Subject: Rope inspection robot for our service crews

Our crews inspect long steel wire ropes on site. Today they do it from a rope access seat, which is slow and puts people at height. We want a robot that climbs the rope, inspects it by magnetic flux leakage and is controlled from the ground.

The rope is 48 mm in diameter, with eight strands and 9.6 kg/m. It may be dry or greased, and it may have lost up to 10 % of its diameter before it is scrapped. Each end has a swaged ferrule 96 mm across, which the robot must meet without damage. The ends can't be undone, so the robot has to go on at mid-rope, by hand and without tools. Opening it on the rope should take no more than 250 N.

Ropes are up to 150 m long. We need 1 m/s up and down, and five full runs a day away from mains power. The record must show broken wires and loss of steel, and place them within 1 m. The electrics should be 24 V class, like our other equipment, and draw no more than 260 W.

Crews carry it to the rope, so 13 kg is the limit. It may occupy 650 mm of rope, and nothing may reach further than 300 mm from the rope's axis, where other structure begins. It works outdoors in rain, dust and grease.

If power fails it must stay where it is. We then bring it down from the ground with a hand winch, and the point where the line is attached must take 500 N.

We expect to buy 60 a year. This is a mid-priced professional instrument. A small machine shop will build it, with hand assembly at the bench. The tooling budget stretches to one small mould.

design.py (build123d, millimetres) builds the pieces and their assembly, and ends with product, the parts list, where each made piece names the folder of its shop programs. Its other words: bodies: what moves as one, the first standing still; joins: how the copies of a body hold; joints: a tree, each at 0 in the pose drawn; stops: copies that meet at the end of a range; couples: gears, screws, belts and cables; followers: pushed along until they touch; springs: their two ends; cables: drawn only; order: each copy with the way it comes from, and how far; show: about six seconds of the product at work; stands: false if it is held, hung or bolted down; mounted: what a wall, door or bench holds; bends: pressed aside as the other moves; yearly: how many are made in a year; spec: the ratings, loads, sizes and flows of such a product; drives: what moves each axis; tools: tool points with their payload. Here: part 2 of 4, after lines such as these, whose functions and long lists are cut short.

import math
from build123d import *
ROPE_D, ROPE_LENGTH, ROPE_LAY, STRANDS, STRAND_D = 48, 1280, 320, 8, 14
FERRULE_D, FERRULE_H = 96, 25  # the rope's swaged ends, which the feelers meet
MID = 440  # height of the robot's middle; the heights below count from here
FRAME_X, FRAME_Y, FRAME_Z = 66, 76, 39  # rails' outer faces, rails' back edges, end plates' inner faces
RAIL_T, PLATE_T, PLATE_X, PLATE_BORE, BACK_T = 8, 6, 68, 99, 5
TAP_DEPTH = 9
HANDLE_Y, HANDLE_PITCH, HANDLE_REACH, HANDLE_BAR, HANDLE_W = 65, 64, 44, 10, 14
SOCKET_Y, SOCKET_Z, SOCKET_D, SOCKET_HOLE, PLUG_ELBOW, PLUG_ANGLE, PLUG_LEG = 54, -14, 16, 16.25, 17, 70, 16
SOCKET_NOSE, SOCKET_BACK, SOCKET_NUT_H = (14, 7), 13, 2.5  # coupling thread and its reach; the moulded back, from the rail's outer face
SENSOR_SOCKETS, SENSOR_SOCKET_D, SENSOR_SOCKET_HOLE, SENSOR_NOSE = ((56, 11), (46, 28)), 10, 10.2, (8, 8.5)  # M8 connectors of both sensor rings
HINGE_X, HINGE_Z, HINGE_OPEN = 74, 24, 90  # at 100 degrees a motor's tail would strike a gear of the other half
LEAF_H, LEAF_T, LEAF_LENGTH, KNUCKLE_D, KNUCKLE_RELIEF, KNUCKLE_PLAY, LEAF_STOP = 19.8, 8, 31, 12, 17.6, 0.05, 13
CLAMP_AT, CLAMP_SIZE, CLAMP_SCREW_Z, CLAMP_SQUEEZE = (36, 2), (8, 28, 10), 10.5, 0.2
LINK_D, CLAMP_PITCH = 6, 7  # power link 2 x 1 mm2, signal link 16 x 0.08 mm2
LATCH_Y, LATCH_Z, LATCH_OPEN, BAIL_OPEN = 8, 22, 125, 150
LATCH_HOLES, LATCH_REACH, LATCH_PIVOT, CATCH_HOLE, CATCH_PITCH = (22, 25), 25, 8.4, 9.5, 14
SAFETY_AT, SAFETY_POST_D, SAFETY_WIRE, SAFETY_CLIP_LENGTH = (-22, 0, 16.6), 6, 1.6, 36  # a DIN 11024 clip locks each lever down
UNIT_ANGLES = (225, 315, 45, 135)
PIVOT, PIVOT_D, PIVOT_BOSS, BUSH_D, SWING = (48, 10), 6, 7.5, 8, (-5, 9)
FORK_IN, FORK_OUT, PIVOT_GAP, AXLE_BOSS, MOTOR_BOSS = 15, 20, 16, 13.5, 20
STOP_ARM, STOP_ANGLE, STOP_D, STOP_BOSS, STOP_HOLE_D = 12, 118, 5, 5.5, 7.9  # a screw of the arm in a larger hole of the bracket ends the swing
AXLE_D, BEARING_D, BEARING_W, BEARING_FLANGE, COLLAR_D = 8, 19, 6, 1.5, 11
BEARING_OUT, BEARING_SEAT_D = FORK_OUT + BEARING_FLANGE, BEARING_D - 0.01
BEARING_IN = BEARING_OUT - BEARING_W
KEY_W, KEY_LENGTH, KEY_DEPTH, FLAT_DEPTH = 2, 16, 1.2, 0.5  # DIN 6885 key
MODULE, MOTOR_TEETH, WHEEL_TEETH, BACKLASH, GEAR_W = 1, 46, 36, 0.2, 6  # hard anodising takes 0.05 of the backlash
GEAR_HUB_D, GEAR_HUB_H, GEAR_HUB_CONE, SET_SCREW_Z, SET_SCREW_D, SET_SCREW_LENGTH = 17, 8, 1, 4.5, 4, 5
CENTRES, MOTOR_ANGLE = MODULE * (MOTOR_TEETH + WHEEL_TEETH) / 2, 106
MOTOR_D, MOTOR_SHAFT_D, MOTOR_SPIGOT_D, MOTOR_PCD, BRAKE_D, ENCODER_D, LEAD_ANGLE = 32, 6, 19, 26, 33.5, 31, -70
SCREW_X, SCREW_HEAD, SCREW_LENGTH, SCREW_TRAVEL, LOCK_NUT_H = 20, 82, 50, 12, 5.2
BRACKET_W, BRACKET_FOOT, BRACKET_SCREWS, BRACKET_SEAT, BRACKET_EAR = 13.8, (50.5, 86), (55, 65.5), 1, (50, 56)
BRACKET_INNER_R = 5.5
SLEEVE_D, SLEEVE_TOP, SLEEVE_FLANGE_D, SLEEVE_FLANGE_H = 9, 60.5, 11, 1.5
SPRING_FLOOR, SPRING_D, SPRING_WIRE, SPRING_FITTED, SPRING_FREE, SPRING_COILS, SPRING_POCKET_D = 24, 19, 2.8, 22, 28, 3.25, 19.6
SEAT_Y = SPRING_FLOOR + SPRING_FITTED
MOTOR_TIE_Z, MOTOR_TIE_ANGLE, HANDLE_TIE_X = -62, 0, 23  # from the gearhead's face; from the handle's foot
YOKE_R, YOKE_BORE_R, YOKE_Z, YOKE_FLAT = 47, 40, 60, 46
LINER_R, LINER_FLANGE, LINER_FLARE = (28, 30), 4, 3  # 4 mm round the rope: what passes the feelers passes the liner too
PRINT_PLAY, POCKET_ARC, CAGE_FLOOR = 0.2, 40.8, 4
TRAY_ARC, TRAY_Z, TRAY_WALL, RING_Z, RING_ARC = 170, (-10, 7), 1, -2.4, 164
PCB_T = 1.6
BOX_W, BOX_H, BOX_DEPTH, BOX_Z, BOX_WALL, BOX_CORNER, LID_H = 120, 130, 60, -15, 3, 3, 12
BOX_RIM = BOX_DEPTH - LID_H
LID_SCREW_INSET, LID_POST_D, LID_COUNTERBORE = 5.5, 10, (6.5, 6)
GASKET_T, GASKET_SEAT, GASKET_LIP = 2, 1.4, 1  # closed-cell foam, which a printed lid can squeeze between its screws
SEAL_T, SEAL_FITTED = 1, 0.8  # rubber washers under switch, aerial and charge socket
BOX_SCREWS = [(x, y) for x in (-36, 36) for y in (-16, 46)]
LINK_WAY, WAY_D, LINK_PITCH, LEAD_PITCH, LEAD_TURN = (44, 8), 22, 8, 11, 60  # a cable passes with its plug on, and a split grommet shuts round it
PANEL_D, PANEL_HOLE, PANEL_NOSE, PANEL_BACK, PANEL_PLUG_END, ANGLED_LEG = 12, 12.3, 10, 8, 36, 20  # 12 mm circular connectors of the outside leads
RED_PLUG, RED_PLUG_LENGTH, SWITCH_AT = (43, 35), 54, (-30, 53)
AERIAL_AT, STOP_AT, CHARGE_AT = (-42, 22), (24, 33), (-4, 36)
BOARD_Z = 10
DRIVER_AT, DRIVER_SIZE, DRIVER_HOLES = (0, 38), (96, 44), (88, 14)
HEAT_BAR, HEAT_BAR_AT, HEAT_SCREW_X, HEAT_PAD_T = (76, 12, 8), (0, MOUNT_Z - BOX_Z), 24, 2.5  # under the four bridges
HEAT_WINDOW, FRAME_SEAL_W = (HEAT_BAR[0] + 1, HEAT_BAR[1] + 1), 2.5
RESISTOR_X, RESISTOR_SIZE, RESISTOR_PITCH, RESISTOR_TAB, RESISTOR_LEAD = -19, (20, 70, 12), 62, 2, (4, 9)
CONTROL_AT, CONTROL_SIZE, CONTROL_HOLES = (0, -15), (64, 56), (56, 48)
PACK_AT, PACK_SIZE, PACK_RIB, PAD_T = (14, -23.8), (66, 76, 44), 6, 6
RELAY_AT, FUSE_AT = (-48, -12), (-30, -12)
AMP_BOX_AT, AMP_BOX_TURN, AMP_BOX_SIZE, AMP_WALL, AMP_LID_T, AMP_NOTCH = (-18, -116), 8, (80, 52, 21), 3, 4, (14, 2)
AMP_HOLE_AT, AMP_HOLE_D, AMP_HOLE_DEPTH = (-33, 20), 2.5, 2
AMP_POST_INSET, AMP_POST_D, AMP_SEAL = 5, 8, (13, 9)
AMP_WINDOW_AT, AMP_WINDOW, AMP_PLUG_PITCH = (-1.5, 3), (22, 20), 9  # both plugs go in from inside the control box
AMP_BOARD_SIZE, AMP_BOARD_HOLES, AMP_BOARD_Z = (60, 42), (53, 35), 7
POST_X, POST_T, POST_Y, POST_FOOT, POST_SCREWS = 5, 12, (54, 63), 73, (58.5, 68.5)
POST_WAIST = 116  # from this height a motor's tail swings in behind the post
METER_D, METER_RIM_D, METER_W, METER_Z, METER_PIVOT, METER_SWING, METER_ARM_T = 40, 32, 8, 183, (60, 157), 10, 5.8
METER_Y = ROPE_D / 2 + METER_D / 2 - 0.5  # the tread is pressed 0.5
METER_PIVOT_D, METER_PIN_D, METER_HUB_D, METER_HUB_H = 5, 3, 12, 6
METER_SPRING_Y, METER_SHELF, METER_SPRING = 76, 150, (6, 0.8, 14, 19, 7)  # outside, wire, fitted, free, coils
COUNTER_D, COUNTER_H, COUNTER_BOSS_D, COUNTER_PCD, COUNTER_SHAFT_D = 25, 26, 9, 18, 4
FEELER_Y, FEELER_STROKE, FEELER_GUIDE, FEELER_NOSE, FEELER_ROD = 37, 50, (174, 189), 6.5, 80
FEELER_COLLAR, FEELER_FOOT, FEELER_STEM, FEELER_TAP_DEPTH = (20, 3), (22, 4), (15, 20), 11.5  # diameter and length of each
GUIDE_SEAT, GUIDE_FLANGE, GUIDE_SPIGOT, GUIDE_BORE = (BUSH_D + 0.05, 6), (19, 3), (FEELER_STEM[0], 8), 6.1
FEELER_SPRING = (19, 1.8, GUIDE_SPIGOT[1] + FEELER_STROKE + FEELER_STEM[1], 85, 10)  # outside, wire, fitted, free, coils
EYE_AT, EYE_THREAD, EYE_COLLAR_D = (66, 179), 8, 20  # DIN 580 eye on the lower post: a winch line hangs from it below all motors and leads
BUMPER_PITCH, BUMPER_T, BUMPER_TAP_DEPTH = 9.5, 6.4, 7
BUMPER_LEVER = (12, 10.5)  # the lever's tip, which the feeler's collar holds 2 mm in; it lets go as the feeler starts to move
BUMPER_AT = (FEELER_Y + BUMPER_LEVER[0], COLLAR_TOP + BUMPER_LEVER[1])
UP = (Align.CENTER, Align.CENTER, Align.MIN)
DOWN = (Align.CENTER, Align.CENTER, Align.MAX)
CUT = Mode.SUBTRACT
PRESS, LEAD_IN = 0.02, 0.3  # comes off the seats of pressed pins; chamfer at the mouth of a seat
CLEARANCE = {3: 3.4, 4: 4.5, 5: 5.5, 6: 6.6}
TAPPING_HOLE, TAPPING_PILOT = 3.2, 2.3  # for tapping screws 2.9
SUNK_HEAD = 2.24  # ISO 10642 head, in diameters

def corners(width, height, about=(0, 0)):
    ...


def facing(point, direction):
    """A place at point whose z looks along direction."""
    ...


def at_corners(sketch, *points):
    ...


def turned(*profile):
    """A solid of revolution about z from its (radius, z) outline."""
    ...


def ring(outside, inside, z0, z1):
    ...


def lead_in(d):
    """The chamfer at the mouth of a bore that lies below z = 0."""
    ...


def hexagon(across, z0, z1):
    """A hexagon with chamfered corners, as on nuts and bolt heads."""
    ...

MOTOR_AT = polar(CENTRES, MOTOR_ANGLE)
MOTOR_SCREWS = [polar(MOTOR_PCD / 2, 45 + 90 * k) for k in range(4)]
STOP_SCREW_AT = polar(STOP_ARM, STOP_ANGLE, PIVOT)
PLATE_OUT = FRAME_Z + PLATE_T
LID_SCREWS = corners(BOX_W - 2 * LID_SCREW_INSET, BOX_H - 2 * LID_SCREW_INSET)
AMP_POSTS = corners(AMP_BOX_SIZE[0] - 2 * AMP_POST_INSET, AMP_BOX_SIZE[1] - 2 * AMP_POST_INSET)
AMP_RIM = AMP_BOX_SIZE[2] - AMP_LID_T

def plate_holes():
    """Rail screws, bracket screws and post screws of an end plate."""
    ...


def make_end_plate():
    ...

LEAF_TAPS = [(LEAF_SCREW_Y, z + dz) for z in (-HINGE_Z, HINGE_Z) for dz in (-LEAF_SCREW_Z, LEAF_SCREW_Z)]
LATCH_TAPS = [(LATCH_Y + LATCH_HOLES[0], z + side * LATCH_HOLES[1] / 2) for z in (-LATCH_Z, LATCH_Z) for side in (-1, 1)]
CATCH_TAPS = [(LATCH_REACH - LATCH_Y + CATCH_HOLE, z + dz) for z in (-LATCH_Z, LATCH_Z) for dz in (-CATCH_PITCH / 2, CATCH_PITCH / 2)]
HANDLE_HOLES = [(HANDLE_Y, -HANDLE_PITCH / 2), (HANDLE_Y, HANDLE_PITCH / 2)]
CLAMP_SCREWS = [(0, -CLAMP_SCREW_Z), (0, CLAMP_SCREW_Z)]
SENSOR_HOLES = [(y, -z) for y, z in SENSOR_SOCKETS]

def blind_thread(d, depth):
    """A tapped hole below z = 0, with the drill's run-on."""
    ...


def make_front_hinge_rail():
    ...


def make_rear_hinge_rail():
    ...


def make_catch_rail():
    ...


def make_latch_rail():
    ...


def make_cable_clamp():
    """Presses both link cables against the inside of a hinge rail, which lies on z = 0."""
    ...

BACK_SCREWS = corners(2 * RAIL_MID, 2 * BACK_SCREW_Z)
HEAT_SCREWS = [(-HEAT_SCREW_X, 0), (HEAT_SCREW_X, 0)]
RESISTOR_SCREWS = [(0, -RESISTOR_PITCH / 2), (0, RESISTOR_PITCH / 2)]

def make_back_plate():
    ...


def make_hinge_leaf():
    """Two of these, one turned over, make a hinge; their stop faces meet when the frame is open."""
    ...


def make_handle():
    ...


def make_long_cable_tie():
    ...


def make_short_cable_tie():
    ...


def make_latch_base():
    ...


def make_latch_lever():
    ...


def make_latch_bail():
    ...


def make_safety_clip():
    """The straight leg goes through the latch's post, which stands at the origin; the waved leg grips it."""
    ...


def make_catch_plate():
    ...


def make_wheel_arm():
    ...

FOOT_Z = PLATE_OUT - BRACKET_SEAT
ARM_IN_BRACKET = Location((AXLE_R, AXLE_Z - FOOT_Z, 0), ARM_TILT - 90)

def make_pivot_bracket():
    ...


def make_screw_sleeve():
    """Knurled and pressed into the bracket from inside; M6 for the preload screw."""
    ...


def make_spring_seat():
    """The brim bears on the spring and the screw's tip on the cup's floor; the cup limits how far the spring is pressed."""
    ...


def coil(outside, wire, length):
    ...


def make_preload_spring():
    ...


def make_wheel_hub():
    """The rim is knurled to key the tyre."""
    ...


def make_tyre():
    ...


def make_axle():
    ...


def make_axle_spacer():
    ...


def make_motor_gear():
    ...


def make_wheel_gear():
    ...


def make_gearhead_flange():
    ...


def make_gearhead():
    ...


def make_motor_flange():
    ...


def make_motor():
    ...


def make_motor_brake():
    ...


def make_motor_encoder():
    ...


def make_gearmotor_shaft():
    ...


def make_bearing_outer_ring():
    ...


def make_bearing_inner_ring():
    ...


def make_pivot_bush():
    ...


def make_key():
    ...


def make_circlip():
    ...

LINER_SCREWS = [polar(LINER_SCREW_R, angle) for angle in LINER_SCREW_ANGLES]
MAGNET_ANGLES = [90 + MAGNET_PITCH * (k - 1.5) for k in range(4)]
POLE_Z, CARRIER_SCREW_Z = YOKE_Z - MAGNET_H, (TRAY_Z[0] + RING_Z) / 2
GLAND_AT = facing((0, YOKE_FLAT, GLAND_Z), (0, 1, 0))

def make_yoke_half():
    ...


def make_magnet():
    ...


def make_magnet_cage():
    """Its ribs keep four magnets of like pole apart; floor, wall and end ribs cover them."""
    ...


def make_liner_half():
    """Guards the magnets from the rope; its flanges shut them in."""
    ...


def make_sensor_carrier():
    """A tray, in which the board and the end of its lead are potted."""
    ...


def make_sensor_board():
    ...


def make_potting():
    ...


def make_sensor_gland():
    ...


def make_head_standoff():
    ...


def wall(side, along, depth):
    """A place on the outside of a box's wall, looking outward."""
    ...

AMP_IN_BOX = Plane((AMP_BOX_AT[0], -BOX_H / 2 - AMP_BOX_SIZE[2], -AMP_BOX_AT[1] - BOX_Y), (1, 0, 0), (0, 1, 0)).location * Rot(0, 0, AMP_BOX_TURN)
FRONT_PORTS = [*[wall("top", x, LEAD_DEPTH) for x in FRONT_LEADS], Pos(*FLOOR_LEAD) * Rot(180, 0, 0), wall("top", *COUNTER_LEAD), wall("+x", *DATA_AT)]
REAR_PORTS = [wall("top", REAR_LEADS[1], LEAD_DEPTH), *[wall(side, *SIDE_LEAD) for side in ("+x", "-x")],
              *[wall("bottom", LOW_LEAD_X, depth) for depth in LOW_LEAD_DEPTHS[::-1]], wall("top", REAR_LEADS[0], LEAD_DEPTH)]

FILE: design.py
# The amplifier box's screws lie under the holes of a socket and the aerial, so that a straight driver reaches them.
AMP_SCREWS = [tuple((AMP_IN_BOX.inverse() * hole).position)[:2] for hole in (FRONT_PORTS[0], wall("top", *AERIAL_AT))]
AMP_PLUGS = [(AMP_WINDOW_AT[0], AMP_WINDOW_AT[1] + side * AMP_PLUG_PITCH / 2) for side in (-1, 1)]
HINGE_WAYS, LATCH_WAY = [LINK_WAY, (-LINK_WAY[0], LINK_WAY[1])], (-LINK_WAY[0], LINK_WAY[1])  # front box, rear box; the front box's second way
DRIVER_SCREWS = corners(*DRIVER_HOLES, DRIVER_AT)
CONTROL_SCREWS = corners(*CONTROL_HOLES, CONTROL_AT)


def box_room():
    """The inside of box and lid, between the four screw posts."""
    with BuildSketch(mode=Mode.PRIVATE) as room:
        Rectangle(BOX_W - 2 * BOX_WALL, BOX_H - 2 * BOX_WALL)
        with Locations(*corners(BOX_W, BOX_H)):
            RectangleRounded(2 * LID_SCREW_INSET + LID_POST_D, 2 * LID_SCREW_INSET + LID_POST_D, LID_POST_D / 2, mode=CUT)
    return room.sketch


def seal_outline(window, play=0):
    """The outside of the foam frame round a window."""
    with BuildSketch(mode=Mode.PRIVATE) as outline:
        RectangleRounded(*[side + 2 * (FRAME_SEAL_W + play) for side in window], FRAME_SEAL_W + play)
    return outline.sketch


def frame_seal(window):
    outline = seal_outline(window)
    with BuildPart() as seal:
        extrude(outline, GASKET_T)
        Box(*window, GASKET_T, align=UP, mode=CUT)
    return seal.part


def box_shell(bosses, wall_holes, ways):
    with BuildPart() as box:
        with BuildSketch():
            RectangleRounded(BOX_W, BOX_H, BOX_CORNER)
        extrude(amount=BOX_RIM)
        chamfer(box.edges().group_by(Axis.Z)[0], 0.5)
        extrude(Pos(0, 0, BOX_WALL) * box_room(), BOX_RIM, mode=CUT)
        with BuildSketch(Plane.XY.offset(BOX_RIM)):  # the gasket's seat
            RectangleRounded(BOX_W - 2 * GASKET_LIP, BOX_H - 2 * GASKET_LIP, BOX_CORNER - GASKET_LIP)
        extrude(amount=-GASKET_SEAT, mode=CUT)
        with Locations(*[(x, y, BOX_RIM - GASKET_SEAT) for x, y in LID_SCREWS]):  # M3 heat-set inserts
            Cylinder(2, 9, align=DOWN, mode=CUT)
        with Locations(*[(x, y, BOX_WALL) for x, y in bosses]):
            Cylinder(3.5, BOARD_Z - BOX_WALL, align=UP)
        with Locations(*[(x, y, BOARD_Z) for x, y in bosses]):
            Cylinder(TAPPING_PILOT / 2, BOARD_Z - 1.4, align=DOWN, mode=CUT)
        for d, places in ((WAY_D, ways), (CLEARANCE[4], BOX_SCREWS)):
            with Locations(*places):
                Cylinder(d / 2, BOX_WALL, align=UP, mode=CUT)
        with Locations(HEAT_BAR_AT):  # the heat bar stands through the floor, with a seal round it
            Box(*HEAT_WINDOW, BOX_WALL, align=UP, mode=CUT)
        extrude(Pos(*HEAT_BAR_AT) * seal_outline(HEAT_WINDOW, PRINT_PLAY), GASKET_SEAT, mode=CUT)
        for d, place in wall_holes:
            with Locations(place):
                Cylinder(d / 2, BOX_WALL + 0.5, align=DOWN, mode=CUT)
    return box.part


def make_control_box():
    under = lambda at: AMP_IN_BOX * Location((*at, AMP_BOX_SIZE[2]), (180, 0, 0))
    walls = [*[(PANEL_HOLE, place) for place in FRONT_PORTS], (16.3, wall("+x", *RED_PLUG)), (6.5, wall("top", *AERIAL_AT)),
             *[(CLEARANCE[3], under(at)) for at in AMP_SCREWS]]
    with BuildPart() as box:
        add(box_shell([*DRIVER_SCREWS, *CONTROL_SCREWS], walls, [HINGE_WAYS[0], LATCH_WAY]))
        with Locations(under(AMP_WINDOW_AT)):
            Box(*AMP_WINDOW, BOX_WALL, align=DOWN, mode=CUT)
    return box.part


def make_battery_box():
    walls = [*[(PANEL_HOLE, place) for place in REAR_PORTS], (8.3, wall("-x", *CHARGE_AT))]
    with BuildPart() as box:
        add(box_shell([*DRIVER_SCREWS, RELAY_AT, FUSE_AT], walls, HINGE_WAYS[1:]))
        with BuildSketch(Plane.XY.offset(BOX_WALL)):  # the pack's cradle
            with Locations(PACK_AT):
                with Locations((-PACK_SIZE[0] / 2 - 1.25, 10), (PACK_SIZE[0] / 2 + 1.25, 10)):
                    Rectangle(2, 40)
                with Locations((0, PACK_SIZE[1] / 2 + 0.9)):
                    Rectangle(40, 1.4)
        extrude(amount=16)
        with Locations(*[(PACK_AT[0] + x, PACK_AT[1], BOX_WALL) for x in (-26, 0, 30)]):
            Box(2, PACK_SIZE[1] - 6, PACK_RIB, align=UP)
    return box.part


def lid(d, place):
    with BuildPart() as cover:
        with BuildSketch():
            RectangleRounded(BOX_W, BOX_H, BOX_CORNER)
        extrude(amount=LID_H)
        chamfer(cover.edges().group_by(Axis.Z)[-1], 0.8)
        extrude(box_room(), LID_H - BOX_WALL, mode=CUT)
        with Locations(*[(x, y, LID_H) for x, y in LID_SCREWS]):
            CounterBoreHole(CLEARANCE[3] / 2, LID_COUNTERBORE[0] / 2, LID_COUNTERBORE[1])
        with Locations(place):
            Hole(d / 2)
    return cover.part


def make_control_lid():
    return lid(12.3, SWITCH_AT)


def make_battery_lid():
    return lid(16.3, STOP_AT)


def gasket(width, height, room, screws):
    with BuildPart() as frame:
        with BuildSketch():
            RectangleRounded(width - 2 * GASKET_LIP - 0.2, height - 2 * GASKET_LIP - 0.2, BOX_CORNER - GASKET_LIP)
            add(room, mode=CUT)
            with Locations(*screws):
                Circle(CLEARANCE[4] / 2, mode=CUT)
        extrude(amount=GASKET_T)
    return frame.part


def make_lid_gasket():
    return gasket(BOX_W, BOX_H, box_room(), LID_SCREWS)


def make_pack_pad():
    with BuildPart() as pad:
        with BuildSketch():
            RectangleRounded(PACK_SIZE[0] - 10, PACK_SIZE[1] - 10, 3)
        extrude(amount=PAD_T)
    return pad.part


def amplifier_room():
    width, depth, _ = AMP_BOX_SIZE
    with BuildSketch(mode=Mode.PRIVATE) as room:
        Rectangle(width - 2 * AMP_WALL, depth - 2 * AMP_WALL)
        with Locations(*corners(width, depth)):
            RectangleRounded(2 * AMP_POST_INSET + AMP_POST_D, 2 * AMP_POST_INSET + AMP_POST_D, AMP_POST_D / 2, mode=CUT)
    return room.sketch


def make_amplifier_gasket():
    return gasket(*AMP_BOX_SIZE[:2], amplifier_room(), AMP_POSTS)


def make_amplifier_box():
    width, depth, _ = AMP_BOX_SIZE
    with BuildPart() as box:
        with BuildSketch():
            RectangleRounded(width, depth, BOX_CORNER)
        extrude(amount=AMP_RIM)
        chamfer(box.edges().group_by(Axis.Z)[0], 1)
        extrude(Pos(0, 0, AMP_WALL) * amplifier_room(), AMP_RIM, mode=CUT)
        with BuildSketch(Plane.XY.offset(AMP_RIM)):  # the gasket's seat
            RectangleRounded(width - 2 * GASKET_LIP, depth - 2 * GASKET_LIP, BOX_CORNER - GASKET_LIP)
        extrude(amount=-GASKET_SEAT, mode=CUT)
        with Locations(*[(x, y, AMP_RIM - GASKET_SEAT) for x, y in AMP_POSTS]):  # M3 heat-set inserts
            Cylinder(2, 8, align=DOWN, mode=CUT)
        with Locations(*[(x, y, AMP_WALL) for x, y in corners(*AMP_BOARD_HOLES)]):
            Cylinder(2.75, AMP_BOARD_Z - AMP_WALL, align=UP)
        with Locations(*[(x, y, AMP_BOARD_Z) for x, y in corners(*AMP_BOARD_HOLES)]):
            Cylinder(0.85, AMP_BOARD_Z - 1.2, align=DOWN, mode=CUT)
        with Locations((0, -depth / 2, AMP_RIM)):  # notch to prise the lid off
            Box(AMP_NOTCH[0], 2 * GASKET_LIP, AMP_NOTCH[1], align=DOWN, mode=CUT)
        with Locations(AMP_HOLE_AT):  # blind hole in the underside, beneath a corner post
            Cylinder(AMP_HOLE_D / 2, AMP_HOLE_DEPTH, align=UP, mode=CUT)
    return box.part


def make_amplifier_lid():
    with BuildPart() as cover:
        with BuildSketch():
            RectangleRounded(*AMP_BOX_SIZE[:2], BOX_CORNER)
        extrude(amount=AMP_LID_T)
        with Locations(*AMP_SCREWS):  # M3 heat-set inserts
            Hole(2)
            add(ring(AMP_SEAL[0] + 2 * PRINT_PLAY, AMP_SEAL[1] - 2 * PRINT_PLAY, AMP_LID_T - GASKET_SEAT, AMP_LID_T), mode=CUT)
        with Locations(AMP_WINDOW_AT):
            Box(*AMP_WINDOW, AMP_LID_T, align=UP, mode=CUT)
        # A seal lies round each hole into the control box
        extrude(Pos(*AMP_WINDOW_AT, AMP_LID_T) * seal_outline(AMP_WINDOW, PRINT_PLAY), -GASKET_SEAT, mode=CUT)
        with Locations(*[(x, y, AMP_LID_T) for x, y in AMP_POSTS]):
            CounterSinkHole(CLEARANCE[3] / 2, SUNK_HEAD * 3 / 2, counter_sink_angle=90)
    return cover.part


def make_amplifier_seal():
    with BuildPart() as seal:
        with BuildSketch():
            Circle(AMP_SEAL[0] / 2)
            Circle(AMP_SEAL[1] / 2, mode=CUT)
        extrude(amount=GASKET_T)
    return seal.part


def make_window_seal():
    return frame_seal(AMP_WINDOW)


def make_heat_bar():
    """Is screwed to the back plate, and leads the bridges' heat out through the box's floor."""
    with BuildPart() as bar:
        Box(*HEAT_BAR, align=UP)
        with Locations(*[(x, y, HEAT_BAR[2]) for x, y in HEAT_SCREWS]):
            CounterSinkHole(CLEARANCE[4] / 2, SUNK_HEAD * 4 / 2, counter_sink_angle=90)
    return bar.part


def make_heat_bar_seal():
    return frame_seal(HEAT_WINDOW)


def make_heat_pad():
    with BuildPart() as pad:
        Box(*HEAT_BAR[:2], HEAT_PAD_T, align=UP)
    return pad.part


def make_brake_resistor():
    width, length, height = RESISTOR_SIZE
    with BuildPart() as resistor:
        Box(width, RESISTOR_PITCH - 8, height, align=UP)
        chamfer(resistor.edges().filter_by(Axis.Y).group_by(Axis.Z)[-1], 2)
        Box(width, length, RESISTOR_TAB, align=UP)
        with Locations(*RESISTOR_SCREWS):
            Hole(CLEARANCE[4] / 2)
    return resistor.part


def board(size, holes, d):
    with BuildPart() as card:
        with BuildSketch():
            RectangleRounded(*size, 2)
            with Locations(*corners(*holes)):
                Circle(d / 2, mode=CUT)
        extrude(amount=PCB_T)
    return card.part


def make_driver_board():
    return board(DRIVER_SIZE, DRIVER_HOLES, 3.2)


def make_control_board():
    return board(CONTROL_SIZE, CONTROL_HOLES, 3.2)


def make_amplifier_board():
    return board(AMP_BOARD_SIZE, AMP_BOARD_HOLES, 2.4)


def make_battery_pack():
    with BuildPart() as pack:
        Box(*PACK_SIZE, align=UP)
        fillet(pack.edges().filter_by(Axis.Y), 5)
    return pack.part


def tabbed_block(width, length, height):
    """A relay or fuse holder; the origin is the hole in its fixing tab."""
    with BuildPart() as block:
        with Locations((0, -5, -3)):
            Box(width, length, height, align=(Align.CENTER, Align.MAX, Align.MIN))
        fillet(block.edges().filter_by(Axis.Z), 1)
        Box(9, 11, 2, align=UP)
        Hole(1.7)
    return block.part


def make_stop_relay():
    return tabbed_block(15.5, 23, 22)


def make_fuse_holder():
    return tabbed_block(14, 26, 20)


def make_main_switch():
    with BuildPart() as switch:
        with Locations((0, 0, -BOX_WALL)):
            Box(29, 17, 20, align=DOWN)
            Cylinder(6, 12, align=UP)
    return switch.part


def make_switch_nut():
    with BuildPart() as nut:
        add(hexagon(16, SEAL_FITTED, 5))
        Hole(6)
    return nut.part


def make_switch_boot():
    return turned((6, 5), (8, 5), (8, 13), (6.5, 17), (3, 20), (2.2, 25), (1.2, 26), (0, 26), (0, 9.2), (6, 9.2))


def make_stop_button():
    return turned((0, -28), (8, -28), (8, 0), (10, 0), (10, 5), (6, 5), (6, 13), (0, 13))


def make_stop_button_head():
    return turned((0, 13), (14, 13), (15, 15), (15, 22), (12, 25.5), (6, 27), (0, 27))


def panel_nut(d, across, height):
    with BuildPart() as nut:
        add(hexagon(across, -BOX_WALL - height, -BOX_WALL))
        Hole(d / 2)
    return nut.part


def make_panel_socket():
    """Goes through its hole from inside the box, with its lead and board plug on; a ring in its flange seals."""
    r = PANEL_D / 2
    return turned((0, -PANEL_BACK), (r, -PANEL_BACK), (r, -BOX_WALL - 2.5), (r + 2, -BOX_WALL - 2.5), (r + 2, -BOX_WALL), (r, -BOX_WALL), (r, PANEL_NOSE), (0, PANEL_NOSE))


def coupling_ring(d, nose):
    with BuildPart() as collar:
        add(ring(d + 3, d, nose - 5.5, nose + 4))
        with PolarLocations(d / 2 + 1.9, 12):
            Cylinder(0.8, nose + 4, align=UP, mode=CUT)
    return collar.part


def make_straight_plug():
    r = PANEL_D / 2
    with BuildPart() as plug:
        add(coupling_ring(PANEL_D, PANEL_NOSE))
        add(turned((0, PANEL_NOSE), (r + 0.5, PANEL_NOSE), (r + 0.5, PANEL_PLUG_END - 10), (r - 2, PANEL_PLUG_END - 6), (r - 2.5, PANEL_PLUG_END), (0, PANEL_PLUG_END)))
    return plug.part


def elbow(d, nose):
    """Where the cable's axis starts in an angled plug; it runs along the socket's x."""
    return Location((0, 0, nose + 5.5 + d / 2), (0, 90, 0))


def angled_plug(d, nose):
    r = d / 2
    with BuildPart() as plug:
        add(turned((0, nose), (r, nose), (r, nose + 4.5), (r + 1, nose + 4.5), (r + 1, nose + d + 5.8), (r + 0.3, nose + d + 6.5), (0, nose + d + 6.5)))
        with Locations(elbow(d, nose)):
            add(turned((0, 0), (r, 0), (r, ANGLED_LEG - 7), (3, ANGLED_LEG), (0, ANGLED_LEG)))
    return plug.part


def make_data_socket_cap():
    r, mouth = PANEL_D / 2, PANEL_NOSE - 5.5
    return turned((0, PANEL_NOSE), (r, PANEL_NOSE), (r, mouth), (r + 1.5, mouth), (r + 1.5, PANEL_NOSE + 1), (r + 0.5, PANEL_NOSE + 2), (0, PANEL_NOSE + 2))


def grommet(pitch, *cables):
    r = WAY_D / 2
    with BuildPart() as seal:
        add(turned((0, -1.5), (r + 2, -1.5), (r + 2, 0), (r, 0), (r, BOX_WALL), (r + 1, BOX_WALL), (r, BOX_WALL + 1.5), (0, BOX_WALL + 1.5)))
        for side, d in zip((1, -1), cables):
            with Locations((0, side * pitch / 2)):
                Hole(d / 2)
    return seal.part


def make_aerial():
    return turned((0, -9), (3.175, -9), (3.175, SEAL_FITTED), (4.8, SEAL_FITTED), (4.8, 12), (4, 14), (3.4, 44), (2, 46), (0, 46))


def make_charge_socket():
    return turned((0, -14), (4, -14), (4, SEAL_FITTED), (5.5, SEAL_FITTED), (5.5, 4), (2.9, 4), (2.9, -5), (1, -5), (1, 3), (0, 3))


def make_charge_cap():
    return turned((0, 4), (5.4, 4), (5.4, 1.5), (7, 1.5), (7, 5), (6.5, 5.5), (0, 5.5))


def sealing_washer(outside, inside):
    return ring(outside, inside, 0, SEAL_T)


def make_box_socket():
    return turned((0, -12), (8, -12), (8, 0), (11, 0), (11, 3), (10, 4), (10, 12), (8, 12), (8, 20), (0, 20))


def make_box_plug_ring():
    with BuildPart() as collar:
        add(turned((8, 12.5), (11.5, 12.5), (11.5, 23), (10, 25), (10, 32), (8, 32)))
        with PolarLocations(11.9, 12):
            Cylinder(1, 25, align=UP, mode=CUT)
    return collar.part


def make_box_plug():
    with BuildPart() as plug:
        add(turned((0, 20), (8, 20), (8, 32.5), (9, 32.5), (9, RED_PLUG_LENGTH - 5), (6, RED_PLUG_LENGTH), (0, RED_PLUG_LENGTH)))
        add(hexagon(19, 39, 48))
    return plug.part


def rail_socket(d, nose):
    """Goes through its rail from inside, with its leads on; its back is moulded round their ends."""
    r, flange, neck, (across, reach) = d / 2, -RAIL_T - 2.5, SOCKET_NUT_H + 0.3, nose
    return turned((0, -SOCKET_BACK), (0.7 * r, -SOCKET_BACK), (r - 0.5, flange), (r + 1.5, flange), (r + 1.5, -RAIL_T), (r, -RAIL_T), (r, neck),
                  (across / 2, neck), (across / 2, reach), (0, reach))


def make_rail_plug_ring():
    with BuildPart() as collar:
        add(turned((7, 3), (9, 3), (9.5, 3.5), (9.5, 11), (8.5, 12), (7, 12)))
        with PolarLocations(9.9, 16):
            Cylinder(0.8, 13, align=UP, mode=CUT)
    return collar.part


def make_rail_plug():
    with BuildPart() as plug:
        with Locations((0, 0, 7)):
            Cylinder(7, PLUG_ELBOW - 7, align=UP)
        with Locations((0, 0, PLUG_ELBOW)):
            Sphere(7.3, arc_size1=-30)
        with Locations(Location((0, 0, PLUG_ELBOW), (0, PLUG_ANGLE, 0))):
            add(turned((0, 0), (6, 0), (6, PLUG_LEG - 6), (4.5, PLUG_LEG - 4), (4.2, PLUG_LEG), (0, PLUG_LEG)))
    return plug.part


# ---------------------------------------------------------------- measuring wheel and bumpers

BUMPER_HOLES = [(BUMPER_AT[0] + side * BUMPER_PITCH / 2, BUMPER_AT[1]) for side in (-1, 1)]
GUIDE_ENDS = [facing((FEELER_Y, z, 0), (0, side, 0)) for z, side in zip(FEELER_GUIDE, (-1, 1))]
COUNTER_SCREWS = [(METER_Y - COUNTER_PCD / 2, METER_Z), (METER_Y + COUNTER_PCD / 2, METER_Z)]
METER_PIN_TOP = METER_SHELF + METER_SPRING[2] - (METER_SPRING_Y + 1.6 - METER_PIVOT[0]) * math.radians(METER_SWING) - 0.15
METER_PIN_AT, METER_PIN_HOLE = facing((METER_SPRING_Y, METER_SHELF, POST_T / 4), (0, 1, 0)), 20


def post_outline(head, hollows):
    """A post's foot and shaft, with the given head; x outward from the rope, y along it."""
    waist = (POST_Y[1], POST_WAIST)
    with BuildSketch(mode=Mode.PRIVATE) as outline:
        Polygon((POST_Y[0], PLATE_OUT), (POST_FOOT, PLATE_OUT), (POST_FOOT, PLATE_OUT + 14), waist, *head, align=None)
        fillet(at_corners(outline, waist, *hollows), BRACKET_INNER_R)
    return outline.sketch


def post_taps():
    return [facing((y, PLATE_OUT, 0), (0, -1, 0)) for y in POST_SCREWS]


def meter_post_outline():
    shelf_end, top, root, nook = METER_SPRING_Y + 6, METER_PIVOT[1] + 6, (POST_Y[1], METER_SHELF - 17), (METER_PIVOT[0] + 9, METER_SHELF)
    head = [root, (shelf_end, METER_SHELF - 6), (shelf_end, METER_SHELF), nook, (METER_PIVOT[0] + 4, top), (POST_Y[0], top)]
    return post_outline(head, [root, nook])


def make_meter_post():
    outline = meter_post_outline()
    with BuildPart() as post:
        extrude(outline, POST_T / 2, both=True)
        with Locations((METER_PIVOT[0], METER_SHELF, 0)):
            Box(60, 30, POST_T, align=(Align.CENTER, Align.MIN, Align.MIN), mode=CUT)
        with Locations(METER_PIVOT):
            Hole(2)
        with Locations(METER_PIN_AT):
            Cylinder((METER_PIN_D - PRESS) / 2, METER_PIN_HOLE, align=DOWN, mode=CUT)
        with Locations(*post_taps()):
            add(blind_thread(4, TAP_DEPTH), mode=CUT)
    return post.part


def meter_arm_outline():
    (y, z), tail = METER_PIVOT, METER_SHELF + METER_SPRING[2]
    top, edge = METER_Z + 8, METER_Y - COUNTER_D / 2 - 1
    hollows = [(y + 6, tail), (y - 2, tail + 16)]
    with BuildSketch() as outline:
        Polygon((y - 6, METER_SHELF + 0.6), (y + 6, METER_SHELF + 3), hollows[0], (METER_SPRING_Y + 5, tail), (METER_SPRING_Y + 5, tail + 5), hollows[1],
                (y - 2, top), (edge, top), (edge, METER_Z - 8), align=None)
        fillet(at_corners(outline, *hollows), 3.4)
        fillet(at_corners(outline, (y - 2, top), (edge, top), (edge, METER_Z - 8)), 4)
    return outline.sketch


def make_meter_arm():
    with BuildPart() as arm:
        extrude(meter_arm_outline(), METER_ARM_T)
        with Locations(METER_PIVOT):
            Hole(METER_PIVOT_D / 2)
        with Locations((METER_Y, METER_Z)):
            Hole(COUNTER_BOSS_D / 2)
        with Locations(*[facing((*at, 0), (0, 0, -1)) for at in COUNTER_SCREWS]):
            CounterSinkHole(CLEARANCE[3] / 2, SUNK_HEAD * 3 / 2, counter_sink_angle=90)
    return arm.part


def bumper_post_outline():
    (low, high), nose, back = FEELER_GUIDE, FEELER_Y - FEELER_NOSE, EYE_AT[0] + EYE_COLLAR_D / 2
    roots = [(POST_Y[1], low - back + POST_Y[1]), (POST_Y[0], low)]
    return post_outline([roots[0], (back, low), (back, high - 5), (back - 5, high), (nose, high), (nose, low), roots[1]], roots)


def make_bumper_post():
    outline = bumper_post_outline()
    with BuildPart() as post:
        extrude(outline, POST_T / 2, both=True)
        with Locations(*GUIDE_ENDS):  # seat of the feeler's bush and guide
            Cylinder(BUSH_D / 2, FEELER_GUIDE[1] - FEELER_GUIDE[0], align=DOWN, mode=CUT)
            add(lead_in(BUSH_D), mode=CUT)
        with Locations(*[(*at, POST_T / 2) for at in BUMPER_HOLES]):
            add(blind_thread(2, BUMPER_TAP_DEPTH), mode=CUT)
        with Locations(EYE_AT):
            Hole(EYE_THREAD / 2)
        with Locations(*post_taps()):
            add(blind_thread(4, TAP_DEPTH), mode=CUT)
    return post.part


def make_feeler_collar():
    with BuildPart() as collar:
        add(ring(FEELER_COLLAR[0], PIVOT_D, 0, FEELER_COLLAR[1]))
    return collar.part


def make_feeler_guide():
    """Is pressed into the post; it guides the rod, seats the spring and ends the stroke."""
    (seat, depth), (flange, thickness), (spigot, height) = [(d / 2, length) for d, length in (GUIDE_SEAT, GUIDE_FLANGE, GUIDE_SPIGOT)]
    top = thickness + height
    with BuildPart() as guide:
        add(turned((0, -depth), (seat - LEAD_IN, -depth), (seat, LEAD_IN - depth), (seat, 0), (flange, 0), (flange, thickness), (spigot, thickness),
                   (spigot, top - LEAD_IN), (spigot - LEAD_IN, top), (0, top)))
        Hole(GUIDE_BORE / 2)
    return guide.part


def make_feeler_foot():
    """Meets the rope's fitting; its stem centres the spring and ends the stroke before that is solid."""
    (stem, length), (d, thickness) = FEELER_STEM, FEELER_FOOT
    with BuildPart() as foot:
        add(turned((0, 0), (stem / 2 - LEAD_IN, 0), (stem / 2, LEAD_IN), (stem / 2, length), (d / 2, length), (d / 2, length + thickness), (0, length + thickness)))
        with Locations(facing((0, 0, 0), (0, 0, -1))):
            add(blind_thread(5, FEELER_TAP_DEPTH), mode=CUT)
    return foot.part


def make_feeler_spring():
    return coil(*FEELER_SPRING[:3])


def make_meter_wheel():
    r, end, bore = METER_RIM_D / 2, METER_W / 2, COUNTER_SHAFT_D / 2
    with BuildPart() as wheel:
        add(turned((bore, -end - METER_HUB_H), (METER_HUB_D / 2, -end - METER_HUB_H), (METER_HUB_D / 2, -end),
                   (r, -end), (r, end - LEAD_IN), (r - LEAD_IN, end), (bore, end)))
        with Locations(facing((0, 0, -end - METER_HUB_H / 2), (1, 0, 0))):
            Cylinder(1.5, METER_HUB_D, align=UP, mode=CUT)
    return wheel.part


def make_meter_tread():
    with BuildPart() as tread:
        with BuildSketch():
            Circle(METER_D / 2)
            Circle(METER_RIM_D / 2, mode=CUT)
        extrude(amount=METER_W)
    return tread.part


def make_meter_spring():
    return coil(*METER_SPRING[:3])


def make_counter():
    with BuildPart() as case:
        Cylinder(COUNTER_D / 2, COUNTER_H, align=UP)
        chamfer(case.edges().filter_by(GeomType.CIRCLE), 0.6)
        Cylinder(COUNTER_BOSS_D / 2 - 0.02, 2, align=DOWN)
        Cylinder(COUNTER_SHAFT_D / 2 + 0.05, 16, mode=CUT)
        with Locations((-COUNTER_PCD / 2, 0), (COUNTER_PCD / 2, 0)):
            Cylinder(1.5, 6, align=UP, mode=CUT)
    return case.part


def make_counter_shaft():
    with BuildPart() as shaft:
        with Locations((0, 0, 7.9)):
            Cylinder(COUNTER_SHAFT_D / 2 - 0.005, 28.9, align=DOWN)
        with Locations((COUNTER_SHAFT_D / 2 - FLAT_DEPTH, 0, -12)):
            Box(2, 5, 12, align=(Align.MIN, Align.CENTER, Align.MAX), mode=CUT)
    return shaft.part


def make_bumper_switch():
    with BuildPart() as switch:
        with Locations((0, 2.5)):
            Box(20, 10, BUMPER_T, align=UP)
        with BuildSketch(Plane.XY.offset(1.4)):  # the lever, pressed
            reach, tip = BUMPER_LEVER
            Polygon((8, 7), (8.6, 7), (8.6, 9), (3 - reach, tip), (-reach, tip), (-reach, tip - 0.6), (3 - reach, tip - 0.6), (8, 8.5), align=None)
        extrude(amount=3.6)
        with Locations((-BUMPER_PITCH / 2, 0), (BUMPER_PITCH / 2, 0)):
            Hole(1.15)
    return switch.part


# ---------------------------------------------------------------- rope and standard parts

def make_rope():
    step = ROPE_LAY / STRANDS
    with BuildSketch() as section:
        Circle((ROPE_D - STRAND_D) / 2)
        with PolarLocations((ROPE_D - STRAND_D) / 2, STRANDS, 90 - (MID + METER_Z) / step % 1 * 360 / STRANDS):
            Circle(STRAND_D / 2)
    with BuildPart() as rope:
        add(Solid.extrude_linear_with_rotation(section.sketch.face(), (0, 0, 0), (0, 0, ROPE_LENGTH), 360 * ROPE_LENGTH / ROPE_LAY))
    return rope.part


def make_ferrule():
    with BuildPart() as ferrule:
        add(ring(FERRULE_D, ROPE_D, 0, FERRULE_H))
        chamfer(ferrule.edges().filter_by(GeomType.CIRCLE).sort_by(SortBy.RADIUS)[-2:], 1)
    return ferrule.part


def socket_screw(head, key, top, depth):
    with BuildPart() as screw:
        add(turned(*head))
        with BuildSketch(Plane.XY.offset(top)):
            RegularPolygon(key / 2, 6, major_radius=False)
        extrude(amount=-depth, mode=CUT)
    return screw.part


def shank(d, length):
    return [(0, -length), (0.38 * d, -length), (d / 2, 0.12 * d - length)]


def cap_screw(d, length):
    r, key = {2: (1.9, 1.5), 3: (2.75, 2.5), 4: (3.5, 3), 5: (4.25, 4)}[d]
    return socket_screw([*shank(d, length), (d / 2, 0), (r, 0), (r, 0.9 * d), (r - 0.09 * d, d), (0, d)], key, d, 0.55 * d)

def sunk_screw(d, length):
    return socket_screw([*shank(d, length), (d / 2, -0.62 * d), (SUNK_HEAD * d / 2, 0), (0, 0)], {3: 2, 4: 2.5, 6: 4}[d], 0, 0.44 * d)


def button_screw(d, length):
    r, top = 0.95 * d, 0.55 * d
    dome = [(r, 0), (r, 0.15 * top), (0.9 * r, 0.42 * top), (0.7 * r, 0.76 * top), (0.42 * r, top), (0, top)]
    return socket_screw([*shank(d, length), (d / 2, 0), *dome], {3: 2, 4: 2.5}[d], top, 0.6 * top)


def set_screw(d, length):
    return socket_screw([*shank(d, length), (d / 2, 0), (0, 0)], d / 2, 0, 0.52 * d)


def shoulder_screw(d, length):
    thread, reach, r, height, key = {5: (4, 8, 4.5, 4, 2.5), 6: (5, 9.5, 5, 4.5, 3)}[d]
    top = length + height
    head = [(r, length), (r, top - 0.4), (r - 0.4, top), (0, top)]
    return socket_screw([*shank(thread, reach), (thread / 2, 0), (d / 2 - 0.015, 0), (d / 2 - 0.015, length), *head], key, top, 2.4)


def tapping_screw(d, length):
    r, top = 0.95 * d, 0.83 * d
    with BuildPart() as screw:
        add(turned((0, -length), (0.1 * d, -length), (d / 2, 0.8 * d - length), (d / 2, 0), (r, 0), (r, 0.55 * top), (0.66 * r, top), (0, top)))
        with Locations((0, 0, top), Location((0, 0, top), 90)):
            Box(d, 0.22 * d, top, mode=CUT)
    return screw.part


def hexagon_bolt(d, length):
    with BuildPart() as bolt:
        add(hexagon(10, 0, 4))
        add(turned(*shank(d, length), (d / 2, 0), (0, 0)))
    return bolt.part


def nut(d, across, height, collar=0):
    with BuildPart() as piece:
        add(hexagon(across, 0, height))
        if collar:
            add(turned((0, height), (0.47 * across, height), (0.4 * across, height + collar), (0, height + collar)))
        Hole(d / 2)
    return piece.part


def dowel(d, length):
    return turned((0, 0), (0.4 * d, 0), (d / 2, 0.1 * d), (d / 2, length - 0.1 * d), (0.4 * d, length), (0, length))


def insert(length):
    return ring(4, 3, -length, 0)


# ---------------------------------------------------------------- where things stand

CENTRE = Pos(0, 0, MID)
OVER = Rot(180, 0, 0)
SIDES = (OVER, Rot(0, 0, 0))
HALVES = [CENTRE * Rot(0, 0, 180), CENTRE]  # front, rear
PLATES = [half * end * Pos(0, 0, FRAME_Z) for half in HALVES for end in (Rot(0, 180, 0), Rot(0, 0, 0))]  # lower, upper of each half
UNITS = [*[CENTRE * Rot(0, 0, a) for a in UNIT_ANGLES], *[CENTRE * OVER * Rot(0, 0, -a) for a in UNIT_ANGLES]]  # four below, four above
BRACKETS = [unit * Plane((0, 0, -FOOT_Z), (1, 0, 0), (0, 1, 0)).location for unit in UNITS]
ARMS = [bracket * ARM_IN_BRACKET for bracket in BRACKETS]
WHEEL_TURN = Rot(0, 0, MOTOR_ANGLE + 7 * 360 / WHEEL_TEETH)  # a tooth of the wheel gear meets a gap of the motor gear
MOTOR_TURN = Rot(0, 0, MOTOR_ANGLE + 180 - 13.5 * 360 / MOTOR_TEETH)
WHEELS = [arm * WHEEL_TURN for arm in ARMS]
MOTORS = [arm * Pos(*MOTOR_AT, FORK_IN) for arm in ARMS]
SHAFTS = [motor * MOTOR_TURN for motor in MOTORS]
# The heads of pivot and stop screw look away from the boxes, so that a drive unit comes off with the boxes in place.
PIVOT_PINS, STOP_PINS = [[arm * Pos(*at) * side * Pos(0, 0, -FORK_OUT) for arm, side in zip(ARMS, 2 * SIDES + 2 * SIDES[::-1])] for at in (PIVOT, STOP_SCREW_AT)]
SCREW_LINES = [arm * Pos(SCREW_X, 0, 0) * Rot(-90, 0, 0) for arm in ARMS]
RAIL_PLACES = [CENTRE * Plane((x * (FRAME_X - RAIL_T), 0, 0), (0, y, 0), (x, 0, 0)).location for y in (-1, 1) for x in (1, -1)]
FRONT_HINGE, FRONT_CATCH, REAR_HINGE, REAR_LATCH = RAIL_PLACES
BACKS = [half * Plane((0, FRAME_Y, 0), (-1, 0, 0), (0, 1, 0)).location for half in HALVES]
FRONT_BOX, REAR_BOX = BOXES = [back * Pos(0, BOX_Z, BACK_T) for back in BACKS]
AMP_BOX = FRONT_BOX * AMP_IN_BOX
HINGES = [CENTRE * Pos(HINGE_X, 0, z) for z in (-HINGE_Z, HINGE_Z)]
HINGE_PINS = [hinge * turn * Pos(0, 0, -10) for hinge, turn in zip(HINGES, (Rot(0, 0, 0), OVER))]
LATCHES = [REAR_LATCH * Location((LATCH_Y, z, RAIL_T), 180) for z in (-LATCH_Z, LATCH_Z)]
RAIL_SOCKETS = [FRONT_HINGE * Pos(SOCKET_Y, -SOCKET_Z, RAIL_T), FRONT_CATCH * Location((SOCKET_Y, SOCKET_Z, RAIL_T), 180)]
RED_SOCKET, AERIAL_FOOT, CHARGE_SOCKET = FRONT_BOX * wall("+x", *RED_PLUG), FRONT_BOX * wall("top", *AERIAL_AT), REAR_BOX * wall("-x", *CHARGE_AT)
PORTS = [*[FRONT_BOX * place for place in FRONT_PORTS], *[REAR_BOX * place for place in REAR_PORTS]]
DRIVE_PORTS, SIGNAL_PORTS, DATA_PORT = [*PORTS[:3], *PORTS[5:9]], [PORTS[3], *PORTS[9:]], PORTS[4]
STRAIGHT_PORTS, ANGLED_PORT = [*DRIVE_PORTS[:2], *DRIVE_PORTS[3:]], DRIVE_PORTS[2] * Rot(0, 0, 90)
SENSOR_PORTS = [FRONT_HINGE * Location((*at, RAIL_T), turn) for at, turn in zip(SENSOR_HOLES, (180, 160))]  # both leads leave toward the hinge
GLANDS = [half * GLAND_AT for half in HALVES]
CLAMPS = [FRONT_HINGE * Location((CLAMP_AT[0], -CLAMP_AT[1]), 180), REAR_HINGE * Pos(*CLAMP_AT)]
MOTOR_TIE = MOTORS[7] * Location((0, 0, MOTOR_TIE_Z), MOTOR_TIE_ANGLE)
HANDLE_TIE = CENTRE * Plane((-FRAME_X - HANDLE_TIE_X, HANDLE_Y, -HANDLE_PITCH / 2), (0, 0, -1), (1, 0, 0)).location
LINK_GROMMETS, LEAD_GROMMET = [box * Pos(*at) for box, at in zip(BOXES, HINGE_WAYS)], FRONT_BOX * Location(LATCH_WAY, LEAD_TURN)
HEAT_BARS = [box * Pos(*HEAT_BAR_AT) for box in BOXES]
RESISTOR = BACKS[0] * Pos(RESISTOR_X, 0) * OVER
POST_PLANE = Plane((POST_X, 0, 0), (0, 1, 0), (1, 0, 0)).location
METER_POST, BUMPER_POSTS = HALVES[0] * POST_PLANE, [CENTRE * Rot(0, 180, 0) * POST_PLANE, CENTRE * POST_PLANE]  # lower, upper
FEELERS = [post * Pos(FEELER_Y, 0, 0) * Rot(-90, 0, 0) for post in BUMPER_POSTS]
METER_ARM = METER_POST * Pos(0, 0, 0.1)
COUNTER = METER_ARM * Pos(METER_Y, METER_Z, METER_ARM_T)
METER_WHEEL = METER_POST * Pos(METER_Y, METER_Z, -POST_X)
METER_SPRING_AT = METER_POST * METER_PIN_AT
BUMPERS = [post * Pos(*BUMPER_AT, POST_T / 2 + BUMPER_T) * OVER for post in BUMPER_POSTS]
EYE = BUMPER_POSTS[0] * Pos(*EYE_AT, -POST_T / 2) * OVER * Rot(0, 0, 90)
SWITCH, STOP_BUTTON = FRONT_BOX * Pos(*SWITCH_AT, BOX_DEPTH), REAR_BOX * Pos(*STOP_AT, BOX_DEPTH)
OUTWARD = Rot(0, 90, 0)

if __name__ == "__main__":
    end_plate, back_plate, leaf, handle = make_end_plate(), make_back_plate(), make_hinge_leaf(), make_handle()
    base, lever, bail, catch, safety_clip = make_latch_base(), make_latch_lever(), make_latch_bail(), make_catch_plate(), make_safety_clip()
    bracket, arm, sleeve, seat, spring = make_pivot_bracket(), make_wheel_arm(), make_screw_sleeve(), make_spring_seat(), make_preload_spring()
    hub, tyre, axle, spacer, key, circlip = make_wheel_hub(), make_tyre(), make_axle(), make_axle_spacer(), make_key(), make_circlip()
    outer, inner, bush, motor_gear, wheel_gear = make_bearing_outer_ring(), make_bearing_inner_ring(), make_pivot_bush(), make_motor_gear(), make_wheel_gear()
    head_flange, gearhead, motor_flange, motor = make_gearhead_flange(), make_gearhead(), make_motor_flange(), make_motor()
    brake, encoder, shaft = make_motor_brake(), make_motor_encoder(), make_gearmotor_shaft()
    yoke, magnet, cage, liner, standoff = make_yoke_half(), make_magnet(), make_magnet_cage(), make_liner_half(), make_head_standoff()
    carrier, sensor_board, driver_board, lid_gasket, bumper = make_sensor_carrier(), make_sensor_board(), make_driver_board(), make_lid_gasket(), make_bumper_switch()
    sensor_socket, sensor_nut, gland, potting = rail_socket(SENSOR_SOCKET_D, SENSOR_NOSE), nut(SENSOR_SOCKET_D, 12, SOCKET_NUT_H), make_sensor_gland(), make_potting()
    sensor_plug, sensor_ring, feeler_guide = angled_plug(*SENSOR_NOSE), coupling_ring(*SENSOR_NOSE), make_feeler_guide()
    panel_socket, socket_nut, straight_plug, link_grommet = make_panel_socket(), nut(PANEL_D, 15, 3), make_straight_plug(), grommet(LINK_PITCH, LINK_D, LINK_D)
    big_socket, rail_nut, rail_ring, rail_plug, clamp = rail_socket(SOCKET_D, SOCKET_NOSE), nut(SOCKET_D, 19, SOCKET_NUT_H), make_rail_plug_ring(), make_rail_plug(), make_cable_clamp()
    bumper_post, feeler_collar, feeler_foot, feeler_spring = make_bumper_post(), make_feeler_collar(), make_feeler_foot(), make_feeler_spring()
    m2x12, m3x10, m3x12, m4x12, m4x16, m5x16 = cap_screw(2, 12), cap_screw(3, 10), cap_screw(3, 12), cap_screw(4, 12), cap_screw(4, 16), cap_screw(5, 16)
    sunk3x10, sunk4x12, sunk6x16, button4x8, grub = sunk_screw(3, 10), sunk_screw(4, 12), sunk_screw(6, 16), button_screw(4, 8), set_screw(SET_SCREW_D, SET_SCREW_LENGTH)
    pivot_screw, hinge_pin, preload_screw, lock_nut = shoulder_screw(PIVOT_D, 2 * FORK_OUT), shoulder_screw(6, 20), hexagon_bolt(6, SCREW_LENGTH), nut(6, 10, LOCK_NUT_H)
    stiff_nut, washer, brass_insert, m3x8, button4x6 = nut(5, 8, 4.7, 1.5), ring(10, 5.3, 0, 1), insert(6), cap_screw(3, 8), button_screw(4, 6)
    stop_screw, stop_washer, stop_nut, feeler_rod = shoulder_screw(STOP_D, 2 * FORK_OUT), ring(9, 4.3, 0, 0.8), nut(4, 7, 3.2, 1.8), shoulder_screw(PIVOT_D, FEELER_ROD)
    board_screw, small_screw, carrier_screw, clamp_screw = tapping_screw(2.9, 9.5), tapping_screw(2.2, 6.5), tapping_screw(2.9, 13), tapping_screw(2.9, 16)
    ferrule, screw_seal, amplifier_seal = make_ferrule(), sealing_washer(7, 4.1), make_amplifier_seal()
    short_insert, heat_bar, heat_seal, heat_pad = insert(AMP_LID_T), make_heat_bar(), make_heat_bar_seal(), make_heat_pad()
    rail_screws, bracket_screws, post_screws = plate_holes()
    assembly = Compound(children=[
        make_rope(),  # Rope-1
        *[Pos(0, 0, z) * ferrule for z in (0, ROPE_LENGTH - FERRULE_H)],  # Ferrule
        *[p * end_plate for p in PLATES],  # End plate
        FRONT_HINGE * make_front_hinge_rail(),  # Front hinge rail-1
        FRONT_CATCH * make_catch_rail(),  # Catch rail-1
        REAR_HINGE * make_rear_hinge_rail(),  # Rear hinge rail-1
        REAR_LATCH * make_latch_rail(),  # Latch rail-1
        *[p * Pos(*at, PLATE_T) * sunk4x12 for p in PLATES for at in rail_screws],  # Rail screw
        *[p * back_plate for p in BACKS],  # Back plate
        *[p * Pos(*at, BACK_T) * sunk4x12 for p in BACKS for at in BACK_SCREWS],  # Back plate screw
        *[p * Pos(HANDLE_Y, 0, RAIL_T) * Rot(0, -90, 0) * handle for p in RAIL_PLACES],  # Handle
        *[p * Pos(*at) * OVER * m5x16 for p in RAIL_PLACES for at in HANDLE_HOLES],  # Handle screw
        *[p * side * leaf for side in SIDES for p in HINGES],  # Hinge leaf
        *[p * Pos(*at, RAIL_T + LEAF_T) * m4x16 for p in (FRONT_HINGE, REAR_HINGE) for at in LEAF_TAPS],  # Hinge screw
        *[p * hinge_pin for p in HINGE_PINS],  # Hinge pin
        *[p * OVER * washer for p in HINGE_PINS],  # Hinge washer
        *[p * OVER * Pos(0, 0, 1) * stiff_nut for p in HINGE_PINS],  # Hinge nut
        *[p * base for p in LATCHES],  # Latch base
        *[p * lever for p in LATCHES],  # Latch lever
        *[p * bail for p in LATCHES],  # Latch bail
        *[p * Location(SAFETY_AT, 180) * safety_clip for p in LATCHES],  # Safety clip
        *[p * Pos(LATCH_REACH, 0, 0) * catch for p in LATCHES],  # Catch plate
        *[p * Pos(*at, RAIL_T + 1.2) * button4x8 for p, taps in ((FRONT_CATCH, CATCH_TAPS), (REAR_LATCH, LATCH_TAPS)) for at in taps],  # Latch screw
        *[p * clamp for p in CLAMPS],  # Cable clamp
        *[p * Pos(*at, RAIL_T) * clamp_screw for p in CLAMPS for at in CLAMP_SCREWS],  # Clamp screw
        MOTOR_TIE * make_long_cable_tie(),  # Long cable tie-1
        HANDLE_TIE * make_short_cable_tie(),  # Short cable tie-1
        *[p * bracket for p in BRACKETS],  # Pivot bracket
        *[p * facing((r, BRACKET_SEAT - PLATE_T, 0), (0, -1, 0)) * m4x12 for p in BRACKETS for r in BRACKET_SCREWS],  # Bracket screw
        *[p * Pos(*PIVOT) * side * Pos(0, 0, BRACKET_W / 2) * bush for p in ARMS for side in SIDES],  # Pivot bush
        *[p * Pos(0, 0, BRACKET_EAR[0]) * sleeve for p in SCREW_LINES],  # Screw sleeve
        *[p * Pos(0, 0, SCREW_HEAD) * preload_screw for p in SCREW_LINES],  # Preload screw
        *[p * Pos(0, 0, SLEEVE_TOP) * lock_nut for p in SCREW_LINES],  # Lock nut
        *[p * Pos(0, 0, SEAT_Y) * seat for p in SCREW_LINES],  # Spring seat
        *[p * Pos(0, 0, SPRING_FLOOR) * spring for p in SCREW_LINES],  # Preload spring
        *[p * arm for p in ARMS],  # Wheel arm
        *[p * pivot_screw for p in PIVOT_PINS],  # Pivot screw
        *[p * OVER * washer for p in PIVOT_PINS],  # Pivot washer
        *[p * OVER * Pos(0, 0, 1) * stiff_nut for p in PIVOT_PINS],  # Pivot nut
        *[p * stop_screw for p in STOP_PINS],  # Stop screw
        *[p * OVER * stop_washer for p in STOP_PINS],  # Stop washer
        *[p * OVER * Pos(0, 0, 0.8) * stop_nut for p in STOP_PINS],  # Stop nut
        *[p * side * Pos(0, 0, FORK_OUT) * outer for p in ARMS for side in SIDES],  # Bearing outer ring
        *[p * side * Pos(0, 0, FORK_OUT) * inner for p in ARMS for side in SIDES],  # Bearing inner ring
        *[p * axle for p in WHEELS],  # Axle
        *[p * Pos(AXLE_D / 2 - KEY_DEPTH, 0, 0) * key for p in WHEELS],  # Key
        *[p * hub for p in WHEELS],  # Wheel hub
        *[p * tyre for p in WHEELS],  # Tyre
        *[p * Pos(0, 0, -BEARING_IN) * spacer for p in WHEELS],  # Axle spacer
        *[p * Pos(0, 0, -BEARING_OUT - 0.85) * circlip for p in WHEELS],  # Circlip
        *[p * Pos(0, 0, BEARING_OUT) * wheel_gear for p in WHEELS],  # Wheel gear
        *[p * Pos(0, 0, BEARING_OUT - FORK_IN) * motor_gear for p in SHAFTS],  # Motor gear
        *[p * Pos(AXLE_D / 2 - FLAT_DEPTH + SET_SCREW_LENGTH, 0, BEARING_OUT + SET_SCREW_Z) * OUTWARD * grub for p in WHEELS],  # Set screw
        *[p * Pos(MOTOR_SHAFT_D / 2 - FLAT_DEPTH + SET_SCREW_LENGTH, 0, BEARING_OUT - FORK_IN + SET_SCREW_Z) * OUTWARD * grub for p in SHAFTS],  # Set screw
        METER_WHEEL * Pos(COUNTER_SHAFT_D / 2 - FLAT_DEPTH + 4, 0, -(METER_W + METER_HUB_H) / 2) * OUTWARD * set_screw(3, 4),  # Meter set screw-1
        *[p * head_flange for p in MOTORS],  # Gearhead flange
        *[p * gearhead for p in MOTORS],  # Gearhead
        *[p * motor_flange for p in MOTORS],  # Motor flange
        *[p * motor for p in MOTORS],  # Motor
        *[p * brake for p in MOTORS],  # Motor brake
        *[p * encoder for p in MOTORS],  # Motor encoder
        *[p * shaft for p in SHAFTS],  # Gearmotor shaft
        *[p * Pos(*at, FORK_OUT - FORK_IN) * m3x10 for p in MOTORS for at in MOTOR_SCREWS],  # Motor screw
        *[p * yoke for p in HALVES],  # Yoke half
        *[p * end * cage for p in HALVES for end in (Rot(0, 180, 0), Rot(0, 0, 0))],  # Magnet cage
        *[p * Location((0, 0, -YOKE_Z), angle) * magnet for p in HALVES for angle in MAGNET_ANGLES],  # North magnet
        *[p * Location((0, 0, POLE_Z), angle) * magnet for p in HALVES for angle in MAGNET_ANGLES],  # South magnet
        *[p * liner for p in HALVES],  # Liner half
        *[p * Pos(*at) * side * Pos(0, 0, YOKE_Z + LINER_FLANGE) * m3x10 for p in HALVES for side in SIDES for at in LINER_SCREWS],  # Liner screw
        *[p * carrier for p in HALVES],  # Sensor carrier
        *[p * Pos(0, 0, RING_Z) * sensor_board for p in HALVES],  # Sensor board
        *[p * potting for p in HALVES],  # Potting
        *[p * facing((0, YOKE_FLAT, CARRIER_SCREW_Z), (0, 1, 0)) * carrier_screw for p in HALVES],  # Carrier screw
        *[p * gland for p in GLANDS],  # Sensor gland
        *[p * sensor_socket for p in SENSOR_PORTS],  # Sensor socket
        *[p * sensor_nut for p in SENSOR_PORTS],  # Sensor socket nut
        *[p * sensor_plug for p in SENSOR_PORTS],  # Sensor plug
        *[p * sensor_ring for p in SENSOR_PORTS],  # Sensor plug ring
